We want a self-driving harvesting robot for growers of vine tomatoes, who can't find enough pickers. It runs on the heating pipes between the rows (51 mm pipe at 550 mm centres) and on the concrete path at their ends, cuts ripe trusses with an arm and lays them in the grower's crate (470 x 360 x 230 mm, 25 kg full). Nobody should have to lift a full crate across the machine. Plan on 50 robots a year and a build cost under 30,000 euros. We're a small sheet-metal and welding shop with two fitters, and we have 15,000 euros at most for moulds and patterns.

Trusses hang 1.2 to 2.0 m up and 450 to 650 mm either side of the row's middle, on stalks up to 8 mm thick. The crop leaves 900 mm clear, and on the way between houses there are pipes only 1.7 m up. The path is 2.2 m wide and the robot has to turn round on it. Where a row starts, the pipes lie on the concrete, so their tops are 51 mm up. The pipe supports take 400 kg. We need at least 0.5 m/s on the pipes and 0.8 m/s on the path.

The arm must carry 5 kg at a standard ISO 9409-1-50-4-M6 flange, gripper included. Growers charge at 48 V, and four hours of work on one charge is the least they'll accept. It's warm and damp in there, with spray and sap. Pickers walk the same paths, so it must slow down for them and stop on touch.

---

## What the greenhouse fixes

Three limits pull against each other: cutting at 2.0 m, passing under 1.7 m, and reaching all of a crate that travels along. The worst loads are 5 kg at full stretch, a full crate on a raised lift, and the 11 mm step onto the pipes.

The arm's links are 408, 376 and 102.5 mm, so it reaches 886 mm. The crate's far corner lies 844 mm from the arm's base axis, which leaves little to spare.

## Raising the crate with the arm

With everything down, the shoulder is 912 mm up and the camera hoods end at 1505 mm.

| Layout | At the brief's limits |
|---|---|
| Fixed arm, low | Cuts to about 1.65 m: fails 2.0 m |
| Fixed arm, about 350 mm higher | Hoods at about 1.85 m: fails 1.7 m |
| Lift the arm only | Raised 630 mm, the wrist must go 844 mm out and 565 mm down to the crate: 1016 mm, beyond 886 |
| Lift arm, cameras and crate together | Works; chosen |

The crate therefore stands on a roller conveyor that is also the lift's platform. The arm stands on a bridge over its far end, and crates enter and leave at the near end under power.

## A 630 mm lift that closes to 135 mm

Only 135 mm remains between base and conveyor. A telescopic column would need at least six nested sections there. One scissor stage with 1130 mm legs does it: the legs go from 3.5 to 38 degrees and the bed rises 630 mm. The far ends roll in channels, which hold them both up and down, because the arm overhangs them when raised.

One self-locking screw actuator pushes a lever on the inner legs. It is worst when closed: per radian the bed rises 1128 mm and the actuator extends 202.5 mm, a ratio of 5.57. So 10 kN lifts 1795 N, or 183 kg. I estimate 120 kg with a full crate, still to be weighed. The 190 mm stroke takes 38 s at 5 mm/s.

At 10 kN the actuator also pushes the two posts toward the near end with 10 x cos 15° = 9.7 kN. Each post therefore stands straight on a braced bearer of the frame, not on the nose's sheet.

## Wheels for pipe and concrete

Each drive shaft carries a 120 mm steel rail wheel and, outside it, a 200 mm polyurethane road wheel. Flanged nylon idlers near the ends guide on the pipes; four castors carry the ends on the path.

The drive sits at mid-length, so the robot turns on the spot in a 1.91 m circle. Driving at an idler axle would need about 3 m.

A rigid drive axle fails at the row's mouth. When the front idlers climb 11 mm, the middle rises about 5 mm and the drive wheels would hang. So each side's shaft, motor and chain sit on one sprung frame that swings 10.5 mm up and down at the wheel. The chain's centres don't change with the swing. The spring gives about 600 N and the frame's weight brings it to about 770 N a wheel. That bends the 25 mm shaft at its outer bearing with 770 x 123 mm = 95 N m, or 62 MPa. On the bump stop, which can add 1.5 kN, with the spring 200 N stronger, it is about 200 MPa, and normalised C45 yields at 305. For fatigue the bearing's edge doubles that to 400, over a limit of about 250, so how often the stop is met has to be worked out.

## Seeing either row

Fixed cameras for both rows would put a mast between the arm and one crop. Instead arm and mast share a turntable, so the mast can stand behind the arm at either row. Two hooded cameras form a stereo pair.

## Cutting an 8 mm stalk

V-shaped plates lead the stalk between two pads. One pad is sprung and gives way by up to 10.5 mm while the blade cuts through. The blade leads that pad by 2.5 mm, so it nicks the stalk first; then the pads hold the truss through the rest of the cut and after it.

## What each axis needs and gets

| Axis | Needs | Gets |
|---|---|---|
| Drive wheel, on the path | 315 kg x 9.81 x 0.03 x 0.1 m / 2 = 4.6 N m | 1.27 x 25 x 19/15 = 40, about 36 N m after losses |
| Drive wheel, pushing the front idlers up the step | (315 x 9.81 - 2 x 770) / 2 x tan 35° x 0.1 m / 2 = 27 N m | the same 36 N m |
| Lift | 120 x 9.81 x 5.57 = 6.6 kN | 10 kN |
| Rollers | 25 x 9.81 x 0.05 x 0.019 m = 0.23 N m | 2 N m |
| Turntable | base joint's reaction, 115 / 217 N m peak | 130 / 300 N m |
| Base joint | no gravity load, only acceleration | 115 N m |
| Shoulder | payload 5 x 9.81 x 0.923 = 45 N m with the tool turned outward; about 112 with the arm's weight | 115 N m |
| Elbow | payload 25 N m, plus the forearm | 115 N m |
| Wrist 1 | about 9.7 N m with the load's centre at the flange | 10 N m |
| Wrist 2 | payload 5 x 9.81 x 0.094 = 4.6 N m | 10 N m |
| Wrist 3 | small with the load on its axis | 10 N m |
| Jaws | cutting force, to be tested | 90 N, less up to 29 N for the pad spring |

Each joint has a strain wave reducer with its own crossed roller bearing, a hollow motor, a brake and two encoders. Three large and three small modules make the arm.

## Fifty a year in a sheet-metal shop

The cost aim decides the joint housings. Milled from solid, each large one starts as a 5.4 kg aluminium block (117 x 133.5 x 128 mm). Sand casting needs only a pattern and core boxes, and 150 of each size a year repay them.

| Pieces | Material | Process and what it asks |
|---|---|---|
| Frame, swing frames, scissor legs | S235 tube, 3 mm wall | sawn, drilled, welded; bores reamed after welding |
| Conveyor sides, channels, bridge, posts | S235, 3 to 5 mm; feet 8 and 10 mm | laser, bent; no press tools |
| Deck, noses | DC01 | laser; the nose fronts rolled |
| Side panels, trays | aluminium 5052 | laser, trays bent; light to take off |
| Drive shafts; rail wheels | C45; S235 | turned, keyed, zinc-plated |
| Joint housings, elbow | A356 | sand-cast over cores, open ends milled |
| Flanges, bearing plates | 6061 | turned, drilled |
| Joint caps | PA12 | sintered from powder; no mould |
| Joint bands | EPDM | pressed; two moulds serve 450 a year |

Bought in: gear motors, actuator, rotary table, reducers, joint motors, pillow blocks, castors, rollers, battery, air gripper and controls.

## Leads that survive the motion

The arm's 48 V and CAN leads run through the joints' hollow shafts. Two 21 mm conduits reach the bed in a rolling loop. Air hoses run outside the arm, with a recoil coil for the wrists. The electronics drawer plugs into two docks, so it slides out through a side hatch with no lead to undo.

Stop buttons and rubber edges open two contactors in series, which cuts 48 V to every electric axis. Ultrasonic sensors allow full speed only with 1.2 m clear ahead; otherwise the robot creeps at 0.1 m/s. The drives limit how fast the wheels turn, so on the pipes the same limit gives 0.1 x 120 / 200 = 0.06 m/s.

## Building and servicing it

Weld and coat first. Then fit the swing frames, axles, drawers and deck; lift base, scissor and posts; cabinet and covers; bed and rollers; bridge, turntable and mast; and last the arm, from foot to gripper. Joint caps close when all leads are plugged. Noses and side panels come off without touching the lift.

## Check against the brief

| Target | Verdict |
|---|---|
| Trusses at 1.2 to 2.0 m, 450 to 650 mm out | Reach met: the wrist needs about 565 of 784 mm at the top. The cameras' view of the lowest trusses is to be tested |
| 900 mm clear | Met while driving: 783 mm over the bumpers. The hoods bulge 65 mm outward and sweep 866 mm as the turntable turns, which leaves 17 mm a side; with a bulge of 85 mm it would be only 4. With the lift up, half a degree of sway on the pipes still uses that up. This stays open: the hoods must sweep less, or the controls must let them turn only with the lift down, where the same sway takes 13 mm |
| 1.7 m headroom | Met with the lift down and the arm folded: 1505 mm |
| Turn on a 2.2 m path | Met: 1.91 m |
| 400 kg | 315 kg estimated with a full crate; a fuller count of brackets and wiring may bring 355. To be weighed |
| 0.5 and 0.8 m/s | Missed. At rated speed the motors give 0.99 m/s on the path and 0.60 on the pipes, but the ultrasonic lobes, at least 60° wide and turned 15° outward, would hold the robot at creep. In a row they take in the crop; on the path, with the sensors 316 mm off the middle, they reach its edge after (1100 - 316) / sin 45° = 1109 mm, inside the 1.2 m. It needs safety laser scanners with a field cut to the width of row or path; their cost, and a place in the noses from which they see out over the bumpers, are to be worked out |
| Pipes, crate, flange pattern, 48 V | Met: rail wheels at 550 mm centres; 424 mm between the conveyor's lips for the 360 mm crate, which rolls off at the near end, so nobody lifts it across; four M6 on 50 mm; 48 V battery |
| 11 mm step onto the pipes | The drive wheels' travel suffices, with 5 mm down and 6 up of 10.5 each way; whether they find the friction of about 0.4 on wet concrete that pushes the robot up is to be tested. Missed when they reach the pipes themselves: steel on a steel edge needs tan 35° = 0.7 and finds about 0.2 when wet. Each pipe needs a ramp that starts well below the (200 - 120) / 2 = 40 mm at which the rail wheels hang on new tyres, for after 2 mm of wear a lip there would need tan 15° = 0.27. From 20 to 51 mm at 1 in 10 it is 310 mm long: the drive wheels, hanging 5 mm low with 770 - 5 x 19 = 675 N each, then need 0.1 + 315 x 9.81 x 0.03 / (2 x 675) = 0.17. How it is held on the grower's path, where pickers walk, is to be worked out |
| 5 kg at the flange | Not shown: with the load's centre at the flange the estimate leaves about 3% in hand at shoulder and wrist 1, before any acceleration. The arm is to be weighed and its joints tested. Missed at full stretch with all 5 kg in the jaws, 117 mm further out: wrist 1 then needs 5 x 9.81 x 0.235 = 11.5 N m of its 10 for the load alone, about 14 with the wrist's own weight, and wrist 2 and the shoulder are just over theirs, so gripper and truss together may weigh 2.5 kg at most there: 2.5 x 9.81 x 0.235 = 5.8 N m, or 8.7 with the wrist's own 2.9. The buyer has yet to be asked about that limit; without his yes, these three joints need stronger modules |
| 8 mm stalks | The pad's travel suffices, 8 of 10.5 mm; cutting force to be tested. Stalks under 2.5 mm would be cut before the pads grip; if growers have any, the blade must lead by less |
| Four hours | 1.92 kWh less a 10% reserve allows 430 W on average; to be tested |
| Damp, spray, sap | To be tested |
| Slow for people, stop on touch | To be tested: from 0.12 m/s it would stop in 14 of the edge's 17 mm, and from creep at 0.1 m/s in 14 x 0.1 / 0.12 = 12 at most. Wet pipes are the doubt, so creep there is 0.06 m/s, which at least halves the 14 mm. Missed elsewhere, as the edges cover only the noses: the sides, which swing out as it turns, and the arm sense no touch yet and must be made to |
| 30,000 euros; 15,000 for tooling | Not costed: prices, and the hours that two fitters need for 50 robots, are to be worked out. Cast housings, one module pattern in two sizes, a single actuator and sheet parts without press tools serve it |

Two weak spots remain. The scissor is open, without bellows or a trip bar, and can crush a hand as it closes, so nobody may stand beside the robot while the lift comes down. It must get both, the bar stopping the lift, and they have to fold into the 135 mm. Neither this nor the scanners, the ramps and the touch sensing at the sides and the arm that the table asks for are in the model below yet, and all of them hold up its release. The large reducers are rated 87 N m at 2000 rpm and 140 N m mean, so the joints' 115 N m is for holding and short moves, not for continuous running at speed; a picking cycle's mean torque has yet to be worked out.

design.py (build123d, millimetres) builds the pieces and their assembly, and ends with product, the parts list, where each made piece names the folder of its shop programs. Its other words: bodies: what moves as one, the first standing still; joins: how the copies of a body hold; joints: a tree, each at 0 in the pose drawn; stops: copies that meet at the end of a range; loops: pins that close a linkage; couples: gears, screws, belts and cables; rolls: how it runs on the floor; springs: their two ends; cables: drawn only; order: each copy with the way it comes from, and how far; show: about six seconds of the product at work; along: threaded on before the wire is fixed; carries: the load of its use; yearly: how many are made in a year; spec: the ratings, loads, sizes and flows of such a product; drives: what moves each axis; tools: tool points with their payload. Part 1 of 6:

FILE: design.py
"""Greenhouse harvesting robot for pipe rails: chassis, scissor lift, roller conveyor, turntable, camera mast and six-axis arm."""

import math
from collections import defaultdict
from contextlib import contextmanager
from types import SimpleNamespace

from build123d import *


def sin(degrees):
    return math.sin(math.radians(degrees))


def cos(degrees):
    return math.cos(math.radians(degrees))


def tan(degrees):
    return math.tan(math.radians(degrees))


# ---- Threads and fits
PITCH = {2.5: 0.45, 3: 0.5, 4: 0.7, 5: 0.8, 6: 1, 8: 1.25, 10: 1.5, 12: 1, 20: 1.5, 22: 1.5, 32: 1.5}
CLEAR = {2.5: 2.9, 3: 3.4, 4: 4.5, 5: 5.5, 6: 6.6, 8: 9, 10: 11}
SLIP, SOCKET_PLAY = 0.04, 0.1  # play of a register and of an arm socket, taken off the spigot
BOND = 0.05  # play of a bonded seat
EDGE = 0.5  # lead-in chamfer
RIM = 0.3  # broken edge of a large sheet piece
RIVET_NUTS = {4: (6, 6.9, 8.7, 4.5), 5: (7, 7.9, 9.8, 5.5), 6: (9, 9.9, 11.2, 6.5), 8: (11, 12, 12.9, 8)}  # hole, head, length as set, thread's length
GROMMET, GROMMET_BORE, GROMMET_LIP = 12, 8, 2
FLAT_RINGS = {"Pivot shim": (20.1, 28, 1), "Roller shim": (8.1, 14, 1), "Support washer": (20.1, 28, 2), "Axle washer": (10.5, 30, 2.5)}  # bore, outside, thickness
SHIM_T, SUPPORT_T, AXLE_WASHER_T = (FLAT_RINGS[name][2] for name in ("Pivot shim", "Support washer", "Axle washer"))
FOAM_T, FOAM_FITTED = 3, 2  # gasket strip, free and fitted

# ---- Chassis skin
WIDTH = 760
DECK_Z = 320
DECK_HALF = 680  # drive axle to the deck's crease
SKIN_T = 1.5
SEAM = 0.2
FRAME_X = WIDTH / 2 - SKIN_T
SKIN_X = FRAME_X - SEAM
SKIRT_Z = 100
NOSE_T = 2
NOSE_ANGLE = 22
NOSE_TIP = 895  # drive axle to the middle of the bowed front
NOSE_R = 1220
NOSE_LOW = 125
NOSE_SWEEP = math.degrees(math.asin(SKIN_X / NOSE_R))
NOSE_CORNER = NOSE_TIP - NOSE_R * (1 - cos(NOSE_SWEEP))
NOSE_CHEEK_T = 3
NOSE_SCREW_X, NOSE_SCREWS = 218.5, (70, 125)  # across, and down the slope
NOSE_SIDE_SCREWS = [(720, 275), (810, 150)]
SIDE_TOP_SCREWS = (-660, -330, 0, 330, 660)
SIDE_LOW_Z = 130
FITTING_DOWN, PLUG_DOWN = 196, 75  # down the slope
DATA_X, CHARGE_X, POWER_X, LAMP_X, PLUG_X = -35, 26, 71, -98, (-155, 92, 153)
SONAR_ANGLE, SONAR_Z, SONAR_HOLE = 15, 205, 20.5
BUMPER_Z, BUMPER_H, BUMPER_DEEP, BUMPER_SCREWS = 155, 40, 35, (-16, -5.5, 5.5, 16)
BUMPER_LEAD, BUMPER_HOLE = -12, 6
DECK_CABLE_HOLE, DECK_GLAND = (-95, 90), 20
ISOLATOR_X, ISOLATOR_DOWN, ISOLATOR_DEEP = 150, 165, 55  # on the far nose

# ---- Frame of welded tube
TUBE, TUBE_WALL, TUBE_R = 40, 3, 4
RAIL_X, BEAM_X = 213, 80
SIDE_X = FRAME_X - TUBE / 2
CROSS_Y, END_Y = 300, DECK_HALF - TUBE / 2
STATIONS = (-END_Y, -CROSS_Y, CROSS_Y, END_Y)
LOWER_RAIL_L = DECK_HALF - CROSS_Y + TUBE / 2
LOWER_RAIL_Y = DECK_HALF - LOWER_RAIL_L / 2
AXLE_Z = 100
BLOCK_H, BLOCK_L, BLOCK_W, BLOCK_FOOT, BLOCK_BOLTS = 36.5, 140, 38, 15, 105  # pillow block UCP205
BLOCK_LONG, BLOCK_SHORT, BLOCK_RING, BLOCK_SEAT = 19.8, 14.3, 33.7, 52
PAD_T, BOLT_RELIEF, CRUSH_SLEEVE_D = 10, 13, 14
LOW_Z = AXLE_Z + BLOCK_H + PAD_T + TUBE / 2
SHELF_Z = LOW_Z + TUBE / 2
TOP_Z = DECK_Z - SKIN_T - TUBE / 2
SIDE_POST_LOW = 120
BEARER_H, BEARER_L, POST_BEARER_L = 20, 140, 170
BRACE_T, BRACE_LOW, BRACE_REACH = 3, 200, 140  # the plates that brace a post bearer: their foot, and their tip down the slope
HOOK_T, HOOK_W, HOOK_SCREW = 3, 30, 158  # the near nose's hooks
CROSS_SCREWS = 110

# ---- A sprung swing frame carries each side's axle and motor
SWING = 2  # degrees each way: 10.5 at the wheels
SWING_DROP = 33  # from the frame's underside to the pivot
SWING_Z = LOW_Z - TUBE / 2 - SWING_DROP
SWING_X, SWING_HALF, SWING_HEAD, SWING_TAIL = 157, 61, 270, -90  # the pivot tube's middle and half length; the beams' ends
SWING_EYE_T, SWING_EYE_R, SWING_EYE_LAP, TAIL_T, TAIL_NOSE_X = 10, 24, 55, 8, 26
DROOP_T, DROOP_L, DROOP_SCREWS = 5, 54, 30
SPRING_D, SPRING_WIRE, SPRING_COILS, SPRING_FREE = 45, 5.5, 8, 118  # 19 N a mm and 600 N as fitted: with the swing's own weight, 770 N on each wheel
SEAT_T, SEAT_PILOT, SEAT_TIP = 3, 12, 24
SPRING_ROOM = TOP_Z - LOW_Z - TUBE

# ---- Running gear
GAUGE = 550  # heating pipes of 51
SHAFT_D, SHAFT_IN = 25, 62
KEY_W, KEY_H, KEY_SEAT, KEY_TOP = 8, 7, 4, 15.8  # DIN 6885
RAIL_WHEEL_D, RAIL_WHEEL_W, RAIL_FLANGE_D, RAIL_FLANGE_W, RAIL_LEAD_R = 120, 60, 144, 8, 10
RAIL_WHEEL_X, RAIL_WHEEL_HOLE = GAUGE / 2 - RAIL_WHEEL_W / 2, 24
ROAD_WHEEL_D, ROAD_WHEEL_W, ROAD_HUB_L = 200, 50, 56
ROAD_WHEEL_X = RAIL_WHEEL_X + RAIL_WHEEL_W
SHAFT_OUT = ROAD_WHEEL_X + ROAD_HUB_L + 0.3  # the end washer seats on the shaft and leaves the wheels some float
SPACER_L = RAIL_WHEEL_X - RAIL_X - BLOCK_LONG
END_WASHER_D, END_WASHER_T = 40, 4
IDLER_Y, IDLER_L = 560, 2 * (ROAD_WHEEL_X + 0.6)
CHAIN_X, CHAIN_PITCH, CHAIN_LINKS, CHAIN_ROLLER = 150, 12.7, 50, 8.51  # 08B-1
AXLE_TEETH, MOTOR_TEETH, TOOTH_W, SPROCKET_L = 19, 15, 7.2, 28
KEYS = [(CHAIN_X - 10.5, 25), (GAUGE / 2, 50), (ROAD_WHEEL_X + 27, 40)]  # middle and length
MOTOR_Z, MOTOR_X, MOTOR_FLANGE, MOTOR_PILOT, MOTOR_BOLTS, MOTOR_SHAFT = 235, 113, 70, 50, 53, 20
MOTOR_RATIO, MOTOR_SUN_Z, MOTOR_MAGNETS_Z = 25, -30.2, -105
ROTOR_D, ROTOR_L, ROTOR_SHAFT, ROTOR_TAIL, ROTOR_AIR, ROTOR_PLAY = 32, 45, 12, 40, 0.5, 0.1  # rotor of a 400 W servo in frame 60; its tail carries brake and encoder
BRACKET_T, BRACKET_L, BRACKET_SCREWS = 5, 150, 110
CASTOR_X, CASTOR_Y, CASTOR_H, CASTOR_D, CASTOR_TRAIL, CASTOR_PLATE_T, CASTOR_HOLES = 145, 430, 128, 100, 38, 3, (80, 60)
CASTOR_PLATE, CASTOR_SHIM_T, CASTOR_BEAM_W, CASTOR_BEAM_H, CASTOR_BEAM_T = (100, 85), 2, 130, 50, 3
GUARD_R, GUARD_W, GUARD_T, GUARD_FOOT_T, GUARD_SCREWS = 52, 22, 1.5, 3, (-70, -50)


def pitch_radius(teeth):
    return CHAIN_PITCH / 2 / sin(180 / teeth)


def chain_centres():
    """Distance between the sprockets that takes up the whole chain."""
    centres = 200
    for _ in range(8):
        lean = math.asin((pitch_radius(AXLE_TEETH) - pitch_radius(MOTOR_TEETH)) / centres)
        wrapped = AXLE_TEETH * (0.5 + lean / math.pi) + MOTOR_TEETH * (0.5 - lean / math.pi)
        centres = (CHAIN_LINKS - wrapped) * CHAIN_PITCH / 2 / math.cos(lean)
    return centres


CHAIN_C = chain_centres()
CHAIN_ANGLE = math.degrees(math.asin((MOTOR_Z - AXLE_Z) / CHAIN_C))
MOTOR_Y = CHAIN_C * cos(CHAIN_ANGLE)

# ---- Trays and what they carry
TRAY_Y, TRAY_L, TRAY_W, TRAY_T, TRAY_RIM, TRAY_LOCKS = 480, 670, 312, 2, 22, (630, 292)
TRAY_Z = SHELF_Z + 10
RUNNER_H, RUNNER_FOOT, RUNNER_LIP, RUNNER_T = 28, 22, 14, 2
TRAY_STOP, BUFFER, HANDLE_SCREWS, HANDLE_D, HANDLE_H = (-170, -124), 20, 120, 10, 40
BATTERY = (640, 230, 70)
STRAP_W, STRAP_SCREWS = 30, 260
UNIT_FOOT_T, UNIT_EAR = 2, 12
UNITS = {  # length, width, height
    "Industrial computer": (170, 130, 55), "Servo drive": (120, 76, 40), "Converter": (120, 70, 42), "Lift driver": (84, 56, 26), "Precharge unit": (60, 30, 26),
    "Contactor": (64, 44, 46), "Safety relay": (120, 40, 56), "Main fuse": (104, 26, 32), "Drive fuses": (140, 26, 32), "Control fuses": (120, 26, 32), "Radio router": (96, 56, 36),
    "Tag reader": (CROSS_SCREWS - UNIT_EAR, 60, 28), "Arm controller": (200, 150, 190), "Compressor": (100, 66, 110), "Dump valve": (64, 24, 36),
    "Air valve": (84, 24, 36), "Turntable driver": (68, 56, 40), "Tilt sensor": (CROSS_SCREWS - UNIT_EAR, 44, 22), "Crate sensor": (46, 22, 30),
}
SONARS = tuple(f"sonar {k}" for k in range(1, 5))
SOCKETS = {  # one for each lead
    "Industrial computer": ("network", "near camera", "far camera", "bus", "supply"), "Servo drive": ("supply", "motor", "encoder", "bus in", "bus out", "safety", "brake release"),
    "Converter": ("output", "remote", "input"), "Lift driver": ("supply", "motor", "bus", "enable"), "Contactor": ("output", "input", "coil", "mirror"), "Precharge unit": ("input", "coil", "output"),
    "Safety relay": ("far stop", "bed stop", "far edge", "near edge", "reset", "release", *SONARS, "near sonars", "far sonars", "coil 1", "mirror 1", "coil 2", "mirror 2", "precharge", "supply",
                     "right drive", "lift", "dump valve", "left drive"),
    "Main fuse": ("plus", "minus", "contactor", "return", "converter"), "Drive fuses": ("plus", "minus", "left drive", "right drive", "lift", "arm", "bed"),
    "Control fuses": ("computer", "master", "release", "router", "compressor", "input"), "Radio router": ("arm", "supply", "computer", "panel", "antenna", "far camera", "near camera"),
    "Tag reader": ("spare", "bus"), "Tilt sensor": ("bus out", "bus in"), "Arm controller": ("arm", "bed", "network", "supply"), "Compressor": ("air", "supply"),
    "Dump valve": ("coil", "in", "out"), "Air valve": ("shut", "open", "in", "coil"), "Turntable driver": ("supply", "motor", "encoder", "roller", "sensor", "bus"), "Crate sensor": ("signal",),
}
ON_TRAY = [  # unit, x, y, turn; the sockets face an aisle
    ("Lift driver", -180, -104, 180), ("Servo drive", -50, -104, 180), ("Servo drive", 100, -104, 180), ("Converter", 250, -104, 180),
    ("Industrial computer", -179, 42, 90), ("Safety relay", -26, 10, 0), ("Main fuse", 114, 12, 0), ("Control fuses", 254, 12, 0), ("Drive fuses", 230, 42, 180),
    ("Contactor", 286, 118, 0), ("Contactor", 194, 118, 0), ("Precharge unit", 100, 126, 0),
]
# The electronics drawer plugs into two docks at its left end: no lead ties it to the chassis, and it comes out through a hatch on the right.
DOCK, DOCK_X, DOCK_Y, DOCK_GAP, DOCK_NOSE, DOCK_PINS, DOCK_BOSS, DOCK_PLATE_W = (100, 40, 36), -288, 68, 2, (72, 12, 22), 86, 3, 58
DOCK_LEADS = {
    "Power": ("minus", "right motor", "left motor", "lift motor", "router", "release", "brakes", "compressor", "bed", "plus", "arm"),
    "Signal": ("right encoder", "left encoder", "tags", "remote", "power lamp", "status lamp", "near edge", "near camera", *SONARS, *(f"light {k}" for k in range(1, 5)), "far edge", "far camera",
               "network", "reset", "release", "fan", "valve", "dump valve", "far stop", "bed stop"),
}
HATCH_Z, HATCH_OPENING, HATCH, HATCH_SCREWS = 235, (316, 86), (384, 106), 60
BOARD_T = 1.6
MASTER_AT, MASTER_SIZE, MASTER_HOLES, MASTER_POST = (-20, 85), (130, 100), (120, 90), 10
MASTER_PLUG_H = 8
MASTER_PLUGS = {"Supply": (45, -40), "Drives": (15, -40), "Computer": (-15, -40), "Tags": (-42, -40), "Relay": (-42, 40), "Far sonars": (-15, 40), "Near sonars": (15, 40), "Panel": (42, 40),
                "Lights": (55, 15), "Valve": (55, 0), "Fans": (55, -15)}
LOOM_X, LOOM_Z, NOSE_LOOM_Z, TRUNK_D, TRUNK_R, TRUNK_PITCH = 265, 272, 200, 21, 64, 6
GUIDE_PLATE_W, GUIDE_PLATE_L, GUIDE_PLATE_T, GUIDE_PLATE_TILT, GUIDE_PLATE_Z = 200, 90, 2, 30, 195
GUIDE_ALONG, GUIDE_LIGHT_X, GUIDE_LIGHT_D, GUIDE_LIGHT_SCREWS, GUIDE_CAMERA_SCREWS = 52, 62, 60, 46, 22

# ---- Scissor lift
LIFT_X = 232  # outside of posts, channels and conveyor
BASE_T = 3
BASE_Z = DECK_Z + BASE_T
BASE_NEAR, BASE_STRIP_L, BASE_FAR = -690, 186, 420
BASE_STRIPS = (BASE_NEAR + BASE_STRIP_L / 2, BASE_NEAR + 1.5 * BASE_STRIP_L + 1)
BASE_START = BASE_NEAR + 2 * BASE_STRIP_L + 2
BASE_SLOT_Y, BASE_STRIP_SCREW_Y = -55, 30
PIVOT_Y, PIVOT_X = -800, 200
TRACK_NEAR, TRACK_T, TRACK_H, TRACK_SCREWS, TRACK_ACCESS = -100, 4, 67.5, 460, 14.5
TRACK_Y = (TRACK_NEAR + BASE_FAR) / 2
BASE_SCREWS = (-260, -135, TRACK_Y - TRACK_SCREWS / 2, TRACK_Y + TRACK_SCREWS / 2)
TRACK_ROLLER_D, TRACK_ROLLER_W = 58, 20
PIVOT_Z = BASE_Z + TRACK_T + TRACK_ROLLER_D / 2
BED_Z = BASE_Z + 2 * TRACK_H  # underside of the conveyor
UPPER_PIVOT_Z = BED_Z - TRACK_T - TRACK_ROLLER_D / 2
LEG_L, LEG_H, LEG_W, EYE_NECK = 1130, 50, 30, 30
LEG_ANGLE = math.degrees(math.asin((UPPER_PIVOT_Z - PIVOT_Z) / LEG_L))
INNER_LEG_X, OUTER_LEG_X = 134, 172
PIVOT_TUBE_D, PIVOT_TUBE_BORE, PIVOT_TUBE_X, PIN_D = 32, 22, 198, 20
COLLAR_D, COLLAR_WALL = 35, 1.4
BUSH_OD, BUSH_L, BUSH_FLANGE_D, BUSH_FLANGE_T, BUSH_PRESS = 23, 21.5, 30, 1.5, 0.06
CIRCLIPS = {12: (11.5, 1.1, 1), 20: (19, 1.3, 1.2)}  # DIN 471: groove's diameter and width, ring's thickness
END_PLAY = 0.3
SLEEVE_L = (OUTER_LEG_X - INNER_LEG_X + LEG_W) / 2 - BUSH_FLANGE_T - END_PLAY / 2
POST_FRONT, POST_SHOULDER_Z, POST_TOP_Z, POST_REAR, POST_PLATE_T, POST_RIM_T = -825, 386, 398, -692, 5, 3
POST_W = LIFT_X - PIVOT_X - POST_PLATE_T
POST_X = LIFT_X - POST_W / 2
POST_FOOT, POST_FOOT_T, POST_SCREWS, POST_GAP = (16, 148), 10, (80, 128), 1  # down the slope; the near nose slides under and round the posts with that gap
AXLE_SPIGOT_D, AXLE_PROUD, AXLE_FIT = 16, 1.5, 0.02  # the lower axle's ends; how far the others stand out of their lugs; play in a reamed bore
PIVOT_LUG_T, PIVOT_LUG_R = 10, 22
LEVER_AT, LEVER_TUBE, LUG_T, LUG_R, LUG_GAP = 320, 50, 10, 17, 33
ACTUATOR_Y, ACTUATOR_Z, ACTUATOR_ANGLE, ACTUATOR_L, ACTUATOR_PIN = -55, 366, 15, 400, 12
ANCHOR_NEAR, ANCHOR_W, ANCHOR_T, ANCHOR_END_W, ANCHOR_ENDS, LIFT_STROKE = -78, 90, 12, 40, (-160, 60), 190
ACTUATOR_SPARE = 5  # stroke that is left at each end, for setting the end switches
ROD_Y, ROD_Z = ACTUATOR_Y - ACTUATOR_L * cos(ACTUATOR_ANGLE), ACTUATOR_Z + ACTUATOR_L * sin(ACTUATOR_ANGLE)
LEVER_EYE = ((ROD_Y - PIVOT_Y) * cos(LEG_ANGLE) + (ROD_Z - PIVOT_Z) * sin(LEG_ANGLE) - LEVER_AT, (ROD_Z - PIVOT_Z) * cos(LEG_ANGLE) - (ROD_Y - PIVOT_Y) * sin(LEG_ANGLE))

# ---- Conveyor and crate
GUIDE_NEAR, GUIDE_TOP_Z, GUIDE_T = -885, 590, 3
GUIDE_FOOT, GUIDE_LIP, GUIDE_SEAT, GUIDE_TAPER_Y = 47, 20, 45, -662
GUIDE_NOSE = 13  # the lip's narrow end still lies on the die
MEMBER_W, MEMBER_H, MEMBER_WALL, MEMBER_X, MEMBERS = 60, 20, 2, 205, (-840, -100, 380)
ROLLER_D, ROLLER_L, ROLLER_AXLE, ROLLER_Z, ROLLER_FIRST, ROLLER_PITCH, ROLLER_COUNT, IDLE_ROLLERS = 38, 412, 12, 517, -850, 100, 11, 1
ROLLERS = [ROLLER_FIRST + k * ROLLER_PITCH for k in range(ROLLER_COUNT)]
BELT_D, BELT_X, BELT_ROOT, MOTOR_ROLLER = 5, (-186, -196), 27, 7
LIP_HOLE, LIP_HOLE_X, LIP_HOLES, EARTH_AT = 5, 219, (-645, -160), (218, -785)
BED_STOP_AT, CRATE_STOP_AT = (-700, 505), (175, 555)
CRATE_SENSOR_X, CLIP_D, CLIP_AXIS, CLIP_SCREW, CLIP_LEGS = 100, TRUNK_D, 12.8, 18, 1.6
CRATE_AT, CRATE, CRATE_FOOT, CRATE_WALL = (-30, -212), (360, 470, 230), (326, 436), 2.5

# ---- Bridge, turntable and cabinet
BRIDGE_T, BRIDGE_CHEEK_T, BRIDGE_Z, BRIDGE_LEG, BRIDGE_BEAM = 4, 3, 750, 25, 20
BRIDGE_FRONT = [(145, GUIDE_TOP_Z), (145, 620), (265, BRIDGE_Z)]
BRIDGE_REAR, BRIDGE_APRON_Z, BRIDGE_HEEL_Z = 480, 690, 630
BRIDGE_FOOT_T, BRIDGE_FOOT_W, BRIDGE_SCREW_X, BRIDGE_SCREWS = 8, 42, 200, (200, 300, 390)
ARM_Y = 370
TABLE_D, TABLE_H, TABLE_BASE_H, TABLE_BORE, TABLE_PCD, TABLE_TOP_PCD, TABLE_MOTOR_X = 170, 35, 17, 40, 140, 112, 51
TABLE_MOTOR, TABLE_MOTOR_L, TABLE_RATIO, TABLE_MAGNETS_Z = 60, 150, 150, -40
DRIVER_AT = (-130, 400)
PLATE_T, PLATE_W, PLATE_RIGHT, PLATE_LEFT, PLATE_TIP, PLATE_SKIRT = 5, 250, 241, -75, -116, 25
PLATE_Z = BRIDGE_Z + TABLE_H + PLATE_T
CABINET_NEAR, CABINET_T, CABINET_TOP, CABINET_BEVEL, CABINET_RIM, CABINET_BAR = 426, 2, 585, (80, 70), 32, 12
CABINET_OUTLINE = [(CABINET_NEAR, DECK_Z), (CABINET_NEAR, CABINET_TOP), (DECK_HALF - CABINET_BEVEL[0], CABINET_TOP), (DECK_HALF, CABINET_TOP - CABINET_BEVEL[1]), (DECK_HALF, DECK_Z)]
CABINET_BARS = [(CABINET_NEAR + CABINET_T + CABINET_BAR / 2, 560), (570, CABINET_TOP - CABINET_T - CABINET_BAR / 2), (DECK_HALF - CABINET_T - CABINET_BAR / 2, 380)]
CABINET_SCREWS, CABINET_SIDE_SCREWS, CABINET_SCREW_Z = (460, 590), (445, 660), DECK_Z + 19
CABINET_CABLE_HOLES, TRUNKS, TRUNK_Z, GLAND = [(160, 614), (-65, 614)], {"power": 51, "signal": 100}, 350, 32
IN_CABINET = [("Arm controller", -70, 512, 180), ("Compressor", 122, 555, 180), ("Air valve", 160, 500, 0), ("Dump valve", 60, 660, 0), ("Radio router", -154, 647, 0)]
VENT_AT, VENT, VENT_HOLE, VENT_SCREWS = (595, 460), 92, 68, 80
STOP_X, STOP_Y, RESET_Z = 150, 540, 470

# ---- Mast and hoods
MAST_X, MAST_TUBE, MAST_WALL, MAST_TUBE_R, MAST_FOOT, MAST_LEAN = 229, 20, 2, 3, 90, 8.5
MAST_FOOT_T, MAST_FOOT_W, MAST_FOOT_L, MAST_SCREW_X, MAST_SCREWS = 5, 60, 226, 197, (-60, 0, 60)
MAST_Z = PLATE_Z + MAST_FOOT_T
MAST_RUNGS, MAST_PANEL_H, MAST_PANEL_T, MAST_H = (200, 395), 421, 2, 590  # above the foot
TAB_W, TAB_H, TAB_T, TAB_SHELF, TAB_SCREWS, GUSSET = 75, 95, 3, 68, (52, 26), 38
HOOD_Y, HOOD_L, HOOD_T, HOOD_FLOOR_T = 218, 194, 1.5, 3
HOOD_SECTION = [(-35, 0), (-50, 24), (-50, 103), (-30, 120), (40, 120), (65, 50), (35, 0)]  # outward, up
HOOD_REAR_SCREWS = (46, 70)
CAMERA_SCREWS, CAMERA_H, MAST_ENTRY, SPOUT_D, SPOUT_L = (-62, -46), 52, 75, 9, 24

# ---- Arm
SHOULDER_H, UPPER_ARM, FOREARM, WRIST_OFFSET, TOOL_REACH = 122, 408, 376, 121.5, 94
POSE = (-2, 42, 39, 94, 90, 0)
ARM_RANGE, TIE_AT = 175, 215
JOINT_GAP, CAP_SLANT, CAP_WALL, BLEND_R, ARCH_STEP = 0.5, 15, 3, 4, 0.6
BAND_FREE = 0.978  # a band's bore to its neck
UPPER_TUBE_D, FORE_TUBE_D, ARM_TUBE_WALL, ARM_TUBE_SPIGOT = 80, 60, 3, 40
DOWEL_D, DOWEL_L = 5, 10  # the pins that clock the arm's tubes, its foot and the mast
UPPER_CONE_L, FORE_CONE_L = 34, 26
ELBOW_DOME, ELBOW_CROWN, ELBOW_ROOT, ELBOW_ROOT_D, ELBOW_REACH, ELBOW_WALL = 46, 7, 30, 76, 88, 5
FOOT_D, FOOT_T, FOOT_PCD, FOOT_CONNECTOR_Z = 170, 16, 148, 31
CONNECTOR_X, CONNECTOR_D, CONNECTOR_L, CONNECTOR_BORE, FOOT_PLUG_L = 55, 26, 28, 13, 48
FLANGE_D, FLANGE_PCD, FLANGE_RECESS, FLANGE_PIN, FLANGE_L = 63, 50, 31.5, 6, 11  # ISO 9409-1-50-4-M6

# A joint module lies along z, with the side port along +x at z = 0, the output at -z and the cap at +z. Its inside
LARGE = SimpleNamespace(
    name="Large", d=116, mouth=64.5, port=75.5, top=78, rim=48, cap_r=9, band=12, arch=(48, 32),
    neck=110, socket=98, spigot=11, radial=4, radial_l=12, radial_n=10, radial_in=5.7, radial_deep=9.5, recess=74, recess_deep=5,
    pocket=110, seat=-46, out_z=-63, gear_flange=109, gear_t=8, gear_d=90, gear_top=-28.5, gear_pcd=100, gear_screw=4, gear_screw_l=16,
    out_d=76, out_pcd=62, out_screw=5, out_screw_l=16, in_d=72, in_z=-24, in_pcd=63, in_screw=3, in_screw_l=6, in_bore=25, in_t=3,
    stator=85, stack=13, stack_z=-12, coil=5.5, coil_rim=2.2, air=63, rotor_bore=51, waist=82.4,
    room=104, plate_z=10, plate_t=8, plate_pcd=94, plate_screw=4, plate_screw_l=16, bearing="6805", shaft=25, race=37, race_w=7, shaft_bore=20,
    brake_d=72, brake_h=18, brake_pcd=64, brake_screw=3, brake_screw_l=25, post_pcd=88, low_post=30, high_post=20, board_d=98,
    tube=18, tube_wall=3, tube_foot=15, tube_tip=15, tip_bearing="6702", tip_race=21, tip_w=4, bus_plug=-31.5, port_plug=25, wrist_plug=-42, brake_plug=(-30, 6), notch=15, notch_deep=8,
    ring_d=38, ring_t=6.5, seal_bore=100, seal_w=4.5, window=18, window_z=29, cable=3.4, lead=4, ratio=120, rated=115, peak=217, speed=150,
)
SMALL = SimpleNamespace(
    name="Small", d=76, mouth=46.5, port=55.5, top=56, rim=32, cap_r=6, band=9, arch=None,
    neck=71, socket=63, spigot=8, radial=3, radial_l=10, radial_n=6, radial_in=4.1, radial_deep=8.1, recess=44, recess_deep=3.5,
    pocket=70.6, seat=-33, out_z=-45, gear_flange=70, gear_t=6, gear_d=56, gear_top=-22, gear_pcd=63, gear_screw=3, gear_screw_l=12,
    out_d=46, out_pcd=36, out_screw=3, out_screw_l=12, in_d=41, in_z=-18, in_pcd=34, in_screw=2.5, in_screw_l=6, in_bore=15, in_t=2.5,
    stator=50, stack=8, stack_z=-8, coil=4, coil_rim=1.6, air=35, rotor_bore=26, waist=48.4,
    room=66, plate_z=7, plate_t=5.5, plate_pcd=58, plate_screw=3, plate_screw_l=12, bearing="6803", shaft=17, race=26, race_w=5, shaft_bore=13,
    brake_d=44, brake_h=11, brake_pcd=38, brake_screw=2.5, brake_screw_l=16, post_pcd=55, low_post=23, high_post=12, board_d=63,
    tube=12, tube_wall=2.5, tube_foot=10, tube_tip=9, tip_bearing="679", tip_race=14, tip_w=4.5, bus_plug=-22, port_plug=16, wrist_plug=None, sensor_plug=-16, brake_plug=(-18, 3), notch=11, notch_deep=4,
    ring_d=24, ring_t=5.5, seal_bore=62, seal_w=3.5, window=12, window_z=21.5, cable=2.2, lead=2, ratio=100, rated=10, peak=34, speed=180,
)
GEAR_SCREWS, OUT_SCREWS, IN_SCREWS, PLATE_SCREWS = 8, 8, 4, 4
PILOT_L, BRAKE_HUB_L, READ_GAP, POST_ANGLE = 2, 5, 1.5, 60
RING_LIP, RING_GRUB, SEAL_PRESS, TUBE_PRESS, OUT_PILOT = 0.5, 150, 0.3, 0.04, 3
LEAD_NOTCH, BRAKE_LEAD = 130, 150  # degrees round a board: the notch for the motor's and the brake's leads, and where the brake's start
for m in (LARGE, SMALL):
    m.port_d = m.d - 2
    m.port_bore = m.socket - 5
    m.brake_z = m.plate_z + m.plate_t
    m.board_z = m.brake_z + m.low_post
    m.ring_z = m.board_z + BOARD_T + READ_GAP + 1
    m.wheel_z, m.wheel_top = m.brake_z + m.brake_h + BRAKE_HUB_L + 0.3, m.board_z - READ_GAP - 0.5
    m.boss_z = m.board_z + BOARD_T + m.high_post
    m.flange_z = -m.mouth - JOINT_GAP - m.spigot
    m.tip_z = m.wheel_top - RING_LIP - m.tip_w
    m.tube_l = m.ring_z + m.ring_t - RING_LIP - m.flange_z - m.recess_deep
ELBOW_DROP = WRIST_OFFSET - LARGE.mouth - JOINT_GAP
FOOT_H = SHOULDER_H - LARGE.mouth - JOINT_GAP
TOOL_L = TOOL_REACH - SMALL.mouth - JOINT_GAP
UPPER_TUBE_L = UPPER_ARM - 2 * (LARGE.port + UPPER_CONE_L)
FORE_TUBE_L = FOREARM - ELBOW_REACH - FORE_CONE_L - SMALL.port

# ---- Gripper: z along the tool, y up
ADAPTER_T, ADAPTER_SCREWS = 12, {"top": [(-7, 20), (7, 20)], "guard": [(-7, -19), (7, -19)]}
ADAPTER_BORE, SENSOR_LEAD, LEAD_SEAL_D, LEAD_SEAL_BORE, LEAD_SEAL_L = 6.5, 2.5, 7.4, 2.2, 8  # the way of the position sensor's lead out of the wrist, and its seal when free
TOOL_PLATE_T, TOOL_PLATE_Y, TOOL_PLATE_W, TOOL_PLATE_END, TOOL_TAB_W, TOOL_TAB_Y = 3, 4, 110, 152, 40, 28
NOTCH_ROOT, NOTCH_THROAT, NOTCH_MOUTH = 110, 128, 50  # a V leads into a slot as wide as the open jaws
TOOL_POSTS, TOOL_POST_L, TOOL_GUARD_W = [(x, z) for x in (-43, 43) for z in (45, 143)], 30, 100
TOOL_GUARD_Y, TOOL_GUARD_TAB = TOOL_PLATE_Y - TOOL_POST_L, 17
GRIPPER, GRIPPER_Z, GRIPPER_SCREWS = (50, 26, 56), 24, [(-16, 50), (16, 50)]
JAW_Y, JAW_Z, JAW_X, JAW, JAW_TRAVEL = TOOL_PLATE_Y - GRIPPER[1] / 2, GRIPPER_Z + GRIPPER[2], 13, (8, 14, 20), 10
FINGER_T, FINGER_H, FINGER_L, FINGER_SCREWS, FINGER_SHEAR = 6, 16, 51, (6, 15), 0.1
FINGER_PIN_D, FINGER_PINS = 3, (-4, 4)  # two dowels in each finger keep the shear gap
GRIP_Z, PAD_RUBBER, PAD_SPAN = 22, 1.5, (26, 48)
ANVIL_X = JAW_TRAVEL + PAD_RUBBER
BLADE_T, BLADE_EDGE, BLADE_TIP, BLADE_END, BLADE_SCREW_X, BLADE_SCREWS = 1, 7.5, 44, 56, 37, (25, 52)
CARRIER_T, CARRIER_TRAVEL, GUIDE_PIN_D, GUIDE_PIN_L, GUIDE_PINS = 5, 10.5, 4, 30, (29.5, 46.5)  # the sprung pad gives way while the blade cuts on
PAD_SPRING_D, PAD_SPRING_WIRE, PAD_SPRING_COILS, PAD_SPRING_FREE, PAD_SPRING_POCKET = 10, 1, 9, 38, 16  # 15 to 29 N


# ======== Sketches and features that many pieces share
UP = (Align.CENTER, Align.CENTER, Align.MIN)
DOWN = (Align.CENTER, Align.CENTER, Align.MAX)
X, Y, Z = Vector(1, 0, 0), Vector(0, 1, 0), Vector(0, 0, 1)


def facing(origin, normal, x_dir=None):
    """A place whose z axis points along normal."""
    return Plane(origin=origin, x_dir=x_dir, z_dir=normal).location


def ring_of(pcd, count, z=0, start=0):
    return [Rot(0, 0, start + 360 * k / count) * Pos(pcd / 2, 0, z) for k in range(count)]


def grid_of(across, along, z=0):
    return [Pos(i * across / 2, j * along / 2, z) for i in (-1, 1) for j in (-1, 1)]


def flipped(places):
    return [place * Rot(180, 0, 0) for place in places]


def outline(corners, plane=Plane.XY):
    """A flat face through corners (u, v), or (u, v, radius) where they are rounded."""
    if sum(a[0] * b[1] - a[1] * b[0] for a, b in zip(corners, corners[1:] + corners[:1])) < 0:
        corners = corners[::-1]
    face = Face(Wire.make_polygon([corner[:2] for corner in corners]))
    for u, v, radius in (corner for corner in corners if len(corner) == 3):
        face = face.fillet_2d(radius, [min(face.vertices(), key=lambda p: math.dist((p.X, p.Y), (u, v)))])
    return plane * face


def inset(points, by):
    """The line that runs beside points, on their left."""
    lefts = [Vector(a[1] - b[1], b[0] - a[0]).normalized() for a, b in zip(points, points[1:])]
    return [tuple(Vector(*p) + (a + b) * (by / (1 + a.dot(b))))[:2] for p, a, b in zip(points, lefts[:1] + lefts, lefts + lefts[-1:])]


def bent(points, t, plane=Plane.XY):
    """Section of bent sheet that lies to the left of points, with an inside radius of one thickness."""
    other = inset(points, t)
    left_turn = [(b[0] - a[0]) * (c[1] - b[1]) > (b[1] - a[1]) * (c[0] - b[0]) for a, b, c in zip(points, points[1:], points[2:])]
    one = [points[0], *((*p, 2 * t if turn else t) for p, turn in zip(points[1:], left_turn)), points[-1]]
    two = [other[0], *((*p, t if turn else 2 * t) for p, turn in zip(other[1:], left_turn)), other[-1]]
    return outline(one + two[::-1], plane)


def turned(profile):
    """Half section of a round piece about z, from (diameter, z); a third number is a chamfer, a negative one a radius."""
    points, corners = [Vector(p[0] / 2, p[1]) for p in profile], []
    for k, (here, given) in enumerate(zip(points, profile)):
        size = given[2] if len(given) == 3 else 0
        if size > 0:
            corners += [tuple(here + (beside - here).normalized() * size)[:2] for beside in (points[k - 1], points[(k + 1) % len(points)])]
        else:
            corners.append((here.X, here.Y, -size) if size else (here.X, here.Y))
    return outline(corners, Plane.XZ)


def hollow_section(w, h, wall, radius=TUBE_R):
    """Section of a rectangular tube that runs along x."""
    with BuildSketch(Plane.YZ) as section:
        RectangleRounded(w, h, radius)
        RectangleRounded(w - 2 * wall, h - 2 * wall, radius - wall, mode=Mode.SUBTRACT)
    return section.sketch


def holes(places, d, depth):
    """Holes in the piece that is being built, from each place along its -z."""
    with Locations(*[place * Pos(0, 0, 0.5) for place in places]):
        Cylinder(d / 2, depth + 0.5, align=DOWN, mode=Mode.SUBTRACT)


def break_rims(sheet, t, rim):
    """Chamfers both faces of the sheet that is being built, round its outline and openings; rim 0 leaves the blank as it is cut."""
    if rim:
        skins = [face for face in sheet.faces() if not any(edge.is_closed or abs(edge.length - t) < 0.05 for edge in face.outer_wire().edges())]
        edges = [edge for face in skins for edge in face.edges() if not (edge.is_closed and edge.geom_type == GeomType.CIRCLE)]
        chamfer([edge for edge in edges if edges.count(edge) == 1], rim)


def countersink(thread, sunk=0.1):
    return round(2.24 * thread + 2 * sunk, 2)


def countersunk(places, thread, depth, sunk=0.1):
    """Clearance holes for ISO 10642 screws whose heads lie sunk below each place."""
    holes(places, CLEAR[thread], depth)
    rim = countersink(thread, sunk) / 2 + 0.2
    with Locations(*[place * Pos(0, 0, 0.2) for place in places]):
        Cone(1, rim, rim - 1, align=DOWN, mode=Mode.SUBTRACT)


SEATS = {}  # piece: thread: where its rivet nuts go


def nut_seats(piece, wall):
    """Holes for a piece's rivet nuts, countersunk so that the heads lie flush."""
    for thread, places in SEATS[piece].items():
        hole, head, *_ = RIVET_NUTS[thread]
        holes(places, hole, wall + 1)
        with Locations(*[place * Pos(0, 0, 0.2) for place in places]):
            Cone(1, head / 2 + 0.2, head / 2 - 0.8, align=DOWN, mode=Mode.SUBTRACT)


def slope_z(y):
    """Height of a nose's slope, y from the drive axle."""
    return DECK_Z - (abs(y) - DECK_HALF - SEAM) * tan(NOSE_ANGLE)


SLOPE = Pos(0, -DECK_HALF - SEAM, DECK_Z) * Rot(NOSE_ANGLE, 0, 0)  # top of the near slope; -y runs down it
NOSE_HOLES = [Pos(side * NOSE_SCREW_X, -down, 0) for side in (-1, 1) for down in NOSE_SCREWS]


def on_bow(angle, z, out=0):
    """A place on the near nose's front, facing outward."""
    return Pos(0, NOSE_R - NOSE_TIP, z) * Rot(0, 0, angle) * facing((0, -NOSE_R - out, 0), -Y, X)


def unit_screws(name):
    return [Pos(side * (UNITS[name][0] + UNIT_EAR) / 2, 0, UNIT_FOOT_T) for side in (-1, 1)]


def unit_sockets(name):
    """Spread evenly over the unit's front, in staggered rows."""
    (length, width, height), names = UNITS[name], SOCKETS[name]
    rows = math.ceil(len(names) / (length // 20))
    columns = math.ceil(len(names) / rows)
    spots = [(column - (columns - 1) / 2, row) for row in range(rows) for column in range(columns)]
    return {what: facing((length / columns * column + 4.5 * (row - (rows - 1) / 2), -width / 2 - 4, height * (row + 1) / (rows + 1)), -Y, X) for what, (column, row) in zip(names, spots)}


def unit_holes(units, z):
    return [Pos(x, y, z - UNIT_FOOT_T) * Rot(0, 0, turn) * hole for name, x, y, turn in units for hole in unit_screws(name)]


# ======== Chassis frame
def frame_tube(length, piece=None, middle=0):
    """A length of frame tube along x."""
    with BuildPart() as tube:
        extrude(hollow_section(TUBE, TUBE, TUBE_WALL).moved(Pos(middle, 0, 0)), length / 2, both=True)
        if piece:
            nut_seats(piece, TUBE_WALL)
    return tube.part


def on_tube(stations):
    return [Pos(x, 0, TUBE / 2) for x in stations]


def under_tube(stations):
    return [Rot(180, 0, 0) * place for place in on_tube(stations)]


DROOP_Y = SWING_TAIL - TAIL_T / 2
DECK_STATIONS = {6: [*(y + BASE_STRIP_SCREW_Y for y in BASE_STRIPS), *CABINET_SCREWS], 8: BASE_SCREWS}
BRACKET_STATIONS = [round(MOTOR_Y) + side * BRACKET_SCREWS / 2 for side in (-1, 1)]
SIDE_POST_L = TOP_Z - TUBE / 2 - SIDE_POST_LOW
SEATS["Spine"] = {8: under_tube(end * DROOP_Y + side * DROOP_SCREWS / 2 for end in (-1, 1) for side in (-1, 1))}
SEATS["Upper rail"] = {thread: on_tube(stations) for thread, stations in DECK_STATIONS.items()}
SEATS["Side rail"] = {5: on_tube(SIDE_TOP_SCREWS)}
SEATS["Cross tube"] = {4: on_tube((-CROSS_SCREWS / 2, CROSS_SCREWS / 2))}
SEATS["Side post"] = {5: on_tube([SIDE_LOW_Z - SIDE_POST_LOW - SIDE_POST_L / 2])}
SEATS["Hatch post"] = {5: on_tube(z - SIDE_POST_LOW - SIDE_POST_L / 2 for z in (SIDE_LOW_Z, HATCH_Z - HATCH_SCREWS / 2, HATCH_Z + HATCH_SCREWS / 2))}
SEATS["Bearing beam"] = {4: on_tube(MOTOR_Y / 2 + y for y in GUARD_SCREWS) + under_tube(MOTOR_Y / 2 - y for y in GUARD_SCREWS)}


def bolt_reliefs(axles):
    """Room in a tube's lower wall for the tips of the pillow blocks' bolts."""
    holes(under_tube(y + side * BLOCK_BOLTS / 2 for y in axles for side in (-1, 1)), BOLT_RELIEF, TUBE_WALL + 1)


def make_lower_rail():
    with BuildPart() as rail:
        add(frame_tube(LOWER_RAIL_L))
        bolt_reliefs([IDLER_Y - LOWER_RAIL_Y])
    return rail.part


def make_spine():
    return frame_tube(2 * CROSS_Y - TUBE, "Spine")


def make_upper_rail():
    with BuildPart() as rail:
        add(frame_tube(2 * END_Y - TUBE, "Upper rail"))
        holes(under_tube([0]), SEAT_PILOT, TUBE_WALL + 1)
    return rail.part


def make_side_rail():
    return frame_tube(2 * DECK_HALF, "Side rail")


def make_end_tube():
    return frame_tube(2 * SIDE_X - TUBE)


def make_cross_tube():
    return frame_tube(2 * RAIL_X - TUBE, "Cross tube")


def make_outrigger():
    return frame_tube(SIDE_X - RAIL_X - TUBE)


def make_upright():
    return frame_tube(TOP_Z - LOW_Z - TUBE)


def make_side_post():
    return frame_tube(SIDE_POST_L, "Side post")


def make_hatch_post():
    return frame_tube(SIDE_POST_L, "Hatch post")


def swing_beam(piece=None):
    """The drive axle lies under x = 0."""
    with BuildPart() as beam:
        add(frame_tube(SWING_HEAD - SWING_TAIL, piece, (SWING_HEAD + SWING_TAIL) / 2))
        bolt_reliefs([0])
    return beam.part


def make_spring_beam():
    with BuildPart() as beam:
        add(swing_beam())
        holes(on_tube([0]), SEAT_PILOT, TUBE_WALL + 1)
    return beam.part


def make_bearing_beam():
    with BuildPart() as beam:
        add(swing_beam("Bearing beam"))
        holes(on_tube(BRACKET_STATIONS), CRUSH_SLEEVE_D + 0.5, TUBE_WALL + 1)
        holes(under_tube(BRACKET_STATIONS), CLEAR[8], TUBE_WALL + 1)
    return beam.part


def make_swing_eye():
    """Laps on a beam's side and reaches down to the pivot, which is its origin."""
    head, r = SWING_HEAD - CROSS_Y, SWING_EYE_R
    lap, low, top = head - SWING_EYE_LAP, SWING_DROP + TUBE_R, SWING_DROP + TUBE - TUBE_R
    with BuildPart() as eye:
        extrude(outline([(lap, top, 3), (head, top, 3), (head, r, 6), (r, r, r - 2), (r, -r, r - 2), (-r, -r, 20), (lap, low, 3)], Plane.YZ), SWING_EYE_T / 2, both=True)
        holes([facing(X * SWING_EYE_T / 2, X)], PIVOT_TUBE_D + 0.4, SWING_EYE_T + 1)
    return eye.part


def make_swing_tail():
    """Ties the two beams together; its nose lands on the droop stop."""
    nose = (SWING_DROP + (CROSS_Y - SWING_TAIL + TAIL_T) * sin(SWING)) / cos(SWING) - SWING_DROP - TUBE / 2
    inner, outer, half = BEAM_X - TUBE / 2, RAIL_X + TUBE / 2, TUBE / 2
    with BuildPart() as tail:
        extrude(outline([(TAIL_NOSE_X, nose, 3), (inner, nose), (inner, -half, TUBE_R), (outer, -half, TUBE_R), (outer, half, TUBE_R), (TAIL_NOSE_X, half, 8)], Plane.XZ), TAIL_T / 2, both=True)
    return tail.part


DROOP_HOLES = [Pos(0, side * DROOP_SCREWS / 2, -DROOP_T) for side in (-1, 1)]


def make_droop_stop():
    """Screwed under the spine; it keeps the spring preloaded when the wheel hangs free."""
    start, end, half = -TUBE / 2 + 2, BEAM_X - TUBE / 2 - 4, DROOP_L / 2
    with BuildPart() as stop:
        extrude(outline([(start, -half, 5), (end, -half, 5), (end, half, 5), (start, half, 5)], Plane.XY.offset(-DROOP_T)), DROOP_T)
        holes(flipped(DROOP_HOLES), CLEAR[8], DROOP_T + 1)
    return stop.part


def coil(d, wire, length):
    """A compression spring as fitted."""
    with BuildPart() as spring:
        Cylinder(d / 2, length, align=UP)
        Hole(d / 2 - wire)
    return spring.part


SPRING_FITTED = SPRING_ROOM - 2 * SEAT_T


def make_swing_spring():
    return coil(SPRING_D, SPRING_WIRE, SPRING_FITTED)


def make_spring_seat():
    """Two face each other inside a spring; their tips are the bump stop."""
    high, pilot, spigot = round((SPRING_ROOM - (CROSS_Y + SEAT_TIP / 2) * sin(SWING)) / 2, 1), SEAT_PILOT + 0.1, SPRING_D - 2 * SPRING_WIRE - 2
    with BuildPart() as seat:
        revolve(turned([(0, -6), (pilot, -6, 1), (pilot, 0), (SPRING_D, 0), (SPRING_D, SEAT_T), (spigot, SEAT_T), (spigot, SEAT_T + SPRING_WIRE), (SEAT_TIP, high), (0, high)]), Axis.Z)
    return seat.part


def make_tray_runner():
    """A channel across the frame; its back is welded to the posts on y = 0, and a tray slides on z = 0."""
    top = RUNNER_H - RUNNER_T
    with BuildPart() as runner:
        extrude(bent([(RUNNER_LIP, top), (0, top), (0, -RUNNER_T), (RUNNER_FOOT, -RUNNER_T)], RUNNER_T, Plane.YZ), FRAME_X - 1, both=True)
        holes([Pos(side * TRAY_LOCKS[0] / 2, TRAY_Y - TRAY_LOCKS[1] / 2 - CROSS_Y - TUBE / 2, 0) for side in (-1, 1)], CLEAR[6] + 1, RUNNER_T + 1)
    return runner.part


def make_crush_sleeve():
    """Lets a motor bracket's bolt clamp through the beam."""
    with BuildPart() as sleeve:
        Cylinder(CRUSH_SLEEVE_D / 2, TUBE - TUBE_WALL, align=DOWN)
        Hole(CLEAR[8] / 2)
    return sleeve.part


def make_tube_plug():
    """Sits flush in a tube's end; its ribs are drawn as a plain shank"""
    bore = TUBE - 2 * TUBE_WALL + 0.08
    with BuildPart() as plug:
        with BuildSketch():
            RectangleRounded(bore, bore, TUBE_R - TUBE_WALL)
        extrude(amount=-11)
        with Locations((0, 0, -2.5)):
            Box(bore - 4, bore - 4, 10, align=DOWN, mode=Mode.SUBTRACT)
    return plug.part


def make_bearing_pad():
    with BuildPart() as pad:
        with BuildSketch():
            RectangleRounded(BLOCK_L, TUBE - 4, 5)
        extrude(amount=PAD_T)
        holes([Pos(side * BLOCK_BOLTS / 2, 0, PAD_T) for side in (-1, 1)], 10, PAD_T + 1)
    return pad.part


BEARER_START = (NOSE_T + BEARER_H / 2) * tan(NOSE_ANGLE) - SEAM / cos(NOSE_ANGLE)  # down the slope to the middle of the mitre


def bearer_bar(length):
    """Flat bar along x, mitred to the end tube."""
    lean = BEARER_H / 2 * tan(NOSE_ANGLE)
    with BuildPart() as bar:
        extrude(outline([(lean, -BEARER_H / 2), (length, -BEARER_H / 2), (length, BEARER_H / 2), (-lean, BEARER_H / 2)], Plane.XZ), TUBE / 2, both=True)
    return bar.part

def on_bearer(downs):
    return [Pos(down - BEARER_START, 0, BEARER_H / 2) for down in downs]


def make_nose_bearer():
    """Carries the far nose."""
    with BuildPart() as bearer:
        add(bearer_bar(BEARER_L))
        holes(on_bearer(NOSE_SCREWS), 8, BEARER_H + 1)
    return bearer.part


def make_post_bearer():
    """Carries a lift post and the near nose, in line with the upper rail."""
    with BuildPart() as bearer:
        add(bearer_bar(POST_BEARER_L))
        holes(on_bearer(POST_SCREWS), CLEAR[8] + 1, BEARER_H + 1)
        holes(on_bearer([HOOK_SCREW]), 6, BEARER_H + 1)
    return bearer.part


def make_bearer_brace():
    """Laps on the sides of a post bearer and its upright, and takes the lift's moment past the end tube's wall."""
    def on_slope(down, below):
        return tuple((SLOPE * Pos(0, -down, -NOSE_T - below)).position)[1:]

    back, under = TUBE - TUBE_R - DECK_HALF, TOP_Z - TUBE / 2
    with BuildPart() as brace:
        extrude(outline([(back, BRACE_LOW, 5), (back, under), (-DECK_HALF, under, 2), (-DECK_HALF, slope_z(DECK_HALF) - (NOSE_T + 4) / cos(NOSE_ANGLE)), (*on_slope(BRACE_REACH, 4), 3),
                         (*on_slope(BRACE_REACH, BEARER_H), 3), (-DECK_HALF, BRACE_LOW, 20)], Plane.YZ), BRACE_T / 2, both=True)
    return brace.part


SEATS["Castor beam"] = {8: flipped([Pos(side * CASTOR_X, 0, 0) * hole for side in (-1, 1) for hole in grid_of(*CASTOR_HOLES[::-1])])}


def make_castor_beam(rim=RIM):
    half = CASTOR_BEAM_W / 2
    with BuildPart() as beam:
        extrude(bent([(-half, CASTOR_BEAM_H), (-half, 0), (half, 0), (half, CASTOR_BEAM_H)], CASTOR_BEAM_T, Plane.YZ), RAIL_X - TUBE / 2, both=True)
        nut_seats("Castor beam", CASTOR_BEAM_T)
        break_rims(beam, CASTOR_BEAM_T, rim)
    return beam.part


# ======== Chassis covers
def make_deck(rim=RIM):
    with BuildPart() as deck:
        with BuildSketch():
            Rectangle(2 * SKIN_X, 2 * DECK_HALF)
        extrude(amount=-SKIN_T)
        holes([Pos(*DECK_CABLE_HOLE)], DECK_GLAND + 0.5, SKIN_T + 1)
        holes([Pos(*at) for at in CABINET_CABLE_HOLES], GLAND + 0.5, SKIN_T + 1)
        for thread, stations in DECK_STATIONS.items():
            holes([Pos(side * RAIL_X, y, 0) for side in (-1, 1) for y in stations], CLEAR[thread] + 1, SKIN_T + 1)
        break_rims(deck, SKIN_T, rim)
    return deck.part


SIDE_SCREWS = [*((y, TOP_Z) for y in SIDE_TOP_SCREWS), *((y, SIDE_LOW_Z) for y in STATIONS), *((end * y, z) for end in (-1, 1) for y, z in NOSE_SIDE_SCREWS)]


def make_side_panel(rim=RIM):
    half = [(DECK_HALF, SKIRT_Z), (NOSE_CORNER - 1, NOSE_LOW, 5), (NOSE_CORNER - 1, slope_z(NOSE_CORNER - 1), 2), (DECK_HALF, DECK_Z)]
    with BuildPart() as panel:
        extrude(outline(half + [(-y, *rest) for y, *rest in half[::-1]], Plane.YZ), SKIN_T / 2, both=True)
        holes([facing((SKIN_T / 2, y, z), X) for y, z in SIDE_SCREWS], CLEAR[5] + 1, SKIN_T + 1)
        break_rims(panel, SKIN_T, rim)
    return panel.part


HATCH_HOLES = grid_of(END_Y - CROSS_Y, HATCH_SCREWS)


def make_hatch_panel(rim=RIM):
    """The right side's panel, with the way to the electronics drawer"""
    middle = facing((SKIN_T / 2, TRAY_Y, HATCH_Z), X, Y)
    with BuildPart() as panel:
        add(make_side_panel(rim=0))
        with BuildSketch(Plane(middle)):
            RectangleRounded(*HATCH_OPENING, 3)
        extrude(amount=-SKIN_T, mode=Mode.SUBTRACT)
        holes([middle * hole for hole in HATCH_HOLES], CLEAR[5] + 1, SKIN_T + 1)
        break_rims(panel, SKIN_T, rim)
    return panel.part


def make_side_hatch(rim=RIM):
    with BuildPart() as hatch:
        with BuildSketch():
            RectangleRounded(*HATCH, 8)
        extrude(amount=-SKIN_T)
        holes(HATCH_HOLES, CLEAR[5] + 1, SKIN_T + 1)
        break_rims(hatch, SKIN_T, rim)
    return hatch.part


NOSE_FITTINGS = [("Data socket", DATA_X, FITTING_DOWN, 20), ("Charging socket", CHARGE_X, FITTING_DOWN, 20), ("Power button", POWER_X, FITTING_DOWN + 4, 22),
                 ("Status lamp", LAMP_X, PLUG_DOWN, 12), *((piece, x, PLUG_DOWN, 20) for piece, x in zip(("Hexagon plug", "Blanking plug", "Hexagon plug"), PLUG_X))]  # piece, across, down the slope, thread
FAR_FITTINGS = [("Battery isolator", ISOLATOR_X, ISOLATOR_DOWN, GLAND)]


def nose_slope(fittings):
    """The sloping plate of a nose; its bowed edge lies on the front band."""
    corner, tip = ((y - DECK_HALF - SEAM) / cos(NOSE_ANGLE) + NOSE_T * tan(NOSE_ANGLE) for y in (NOSE_CORNER, NOSE_TIP))
    with BuildPart() as slope:
        with BuildSketch():
            with BuildLine():
                Polyline((-SKIN_X, -corner), (-SKIN_X, -1), (SKIN_X, -1), (SKIN_X, -corner))
                ThreePointArc((SKIN_X, -corner), (0, -tip), (-SKIN_X, -corner))
            make_face()
        extrude(amount=-NOSE_T, dir=Z)
        for _, x, down, thread in fittings:
            holes([Pos(x, -down, 0)], thread + 0.5, NOSE_T + 1)
    return slope.part


def make_near_nose_slope(rim=RIM):
    with BuildPart() as slope:
        add(nose_slope(NOSE_FITTINGS))
        with BuildSketch():  # open slots round the posts' feet
            with GridLocations(2 * POST_X, 0, 2, 1):
                RectangleRounded(POST_W + 2 * POST_GAP, 2 * (POST_FOOT[1] + POST_GAP), POST_GAP)
        extrude(amount=-NOSE_T, mode=Mode.SUBTRACT)
        break_rims(slope, NOSE_T, rim)
    return slope.part


def make_far_nose_slope(rim=RIM):
    with BuildPart() as slope:
        add(nose_slope(FAR_FITTINGS))
        holes(NOSE_HOLES, CLEAR[8], NOSE_T + 1)
        break_rims(slope, NOSE_T, rim)
    return slope.part


HOOK_HOLE = Pos(0, -HOOK_SCREW, -NOSE_T - BEARER_H - HOOK_T) * Rot(180, 0, 0)


def make_nose_hook():
    """Welded under the near slope; it slides over a post bearer's end"""
    end, low = -BEARER_START - POST_BEARER_L - 2 * HOOK_T, HOOK_HOLE.position.Z
    with BuildPart() as hook:
        extrude(bent([(end, -NOSE_T), (end, low), (10 - HOOK_SCREW, low)], HOOK_T, Plane.YZ), HOOK_W / 2, both=True)
        holes([HOOK_HOLE], CLEAR[6] + 1, HOOK_T + 1)
    return hook.part


def make_nose_front(rim=RIM):
    """Rolled band; its upper edge follows the slope."""
    bow = Edge.make_three_point_arc((-SKIN_X, -NOSE_CORNER, NOSE_LOW), (0, -NOSE_TIP, NOSE_LOW), (SKIN_X, -NOSE_CORNER, NOSE_LOW))
    skin = Face.extrude(bow, Z * (DECK_Z - NOSE_LOW)).split(Plane(SLOPE).offset(-NOSE_T - 0.05), Keep.BOTTOM)
    with BuildPart() as front:
        thicken(skin, NOSE_T, normal_override=Y)
        holes([on_bow(side * SONAR_ANGLE, SONAR_Z) for side in (-1, 1)], SONAR_HOLE, NOSE_T + 1)
        holes([on_bow(angle, BUMPER_Z) for angle in (*BUMPER_SCREWS, BUMPER_LEAD)], BUMPER_HOLE, NOSE_T + 1)
        break_rims(front, NOSE_T, rim)
    return front.part


for hand, side in (("Right", 1), ("Left", -1)):
    SEATS[f"{hand} nose cheek"] = {5: [facing((side * NOSE_CHEEK_T / 2, -y, z), side * X) for y, z in NOSE_SIDE_SCREWS]}


def make_right_nose_cheek():
    near, far, under = NOSE_CORNER - NOSE_T, DECK_HALF + 2, NOSE_T / cos(NOSE_ANGLE)
    with BuildPart() as cheek:
        extrude(outline([(-far, NOSE_LOW, 3), (-near, NOSE_LOW), (-near, slope_z(near) - under), (-far, slope_z(far) - under)], Plane.YZ), NOSE_CHEEK_T / 2, both=True)
        nut_seats("Right nose cheek", NOSE_CHEEK_T)
    return cheek.part


def make_left_nose_cheek():
    with BuildPart() as cheek:
        mirror(make_right_nose_cheek(), Plane.YZ)
    return cheek.part


BUMPER_THREADS = [on_bow(angle, BUMPER_Z) * Rot(180, 0, 0) for angle in BUMPER_SCREWS]
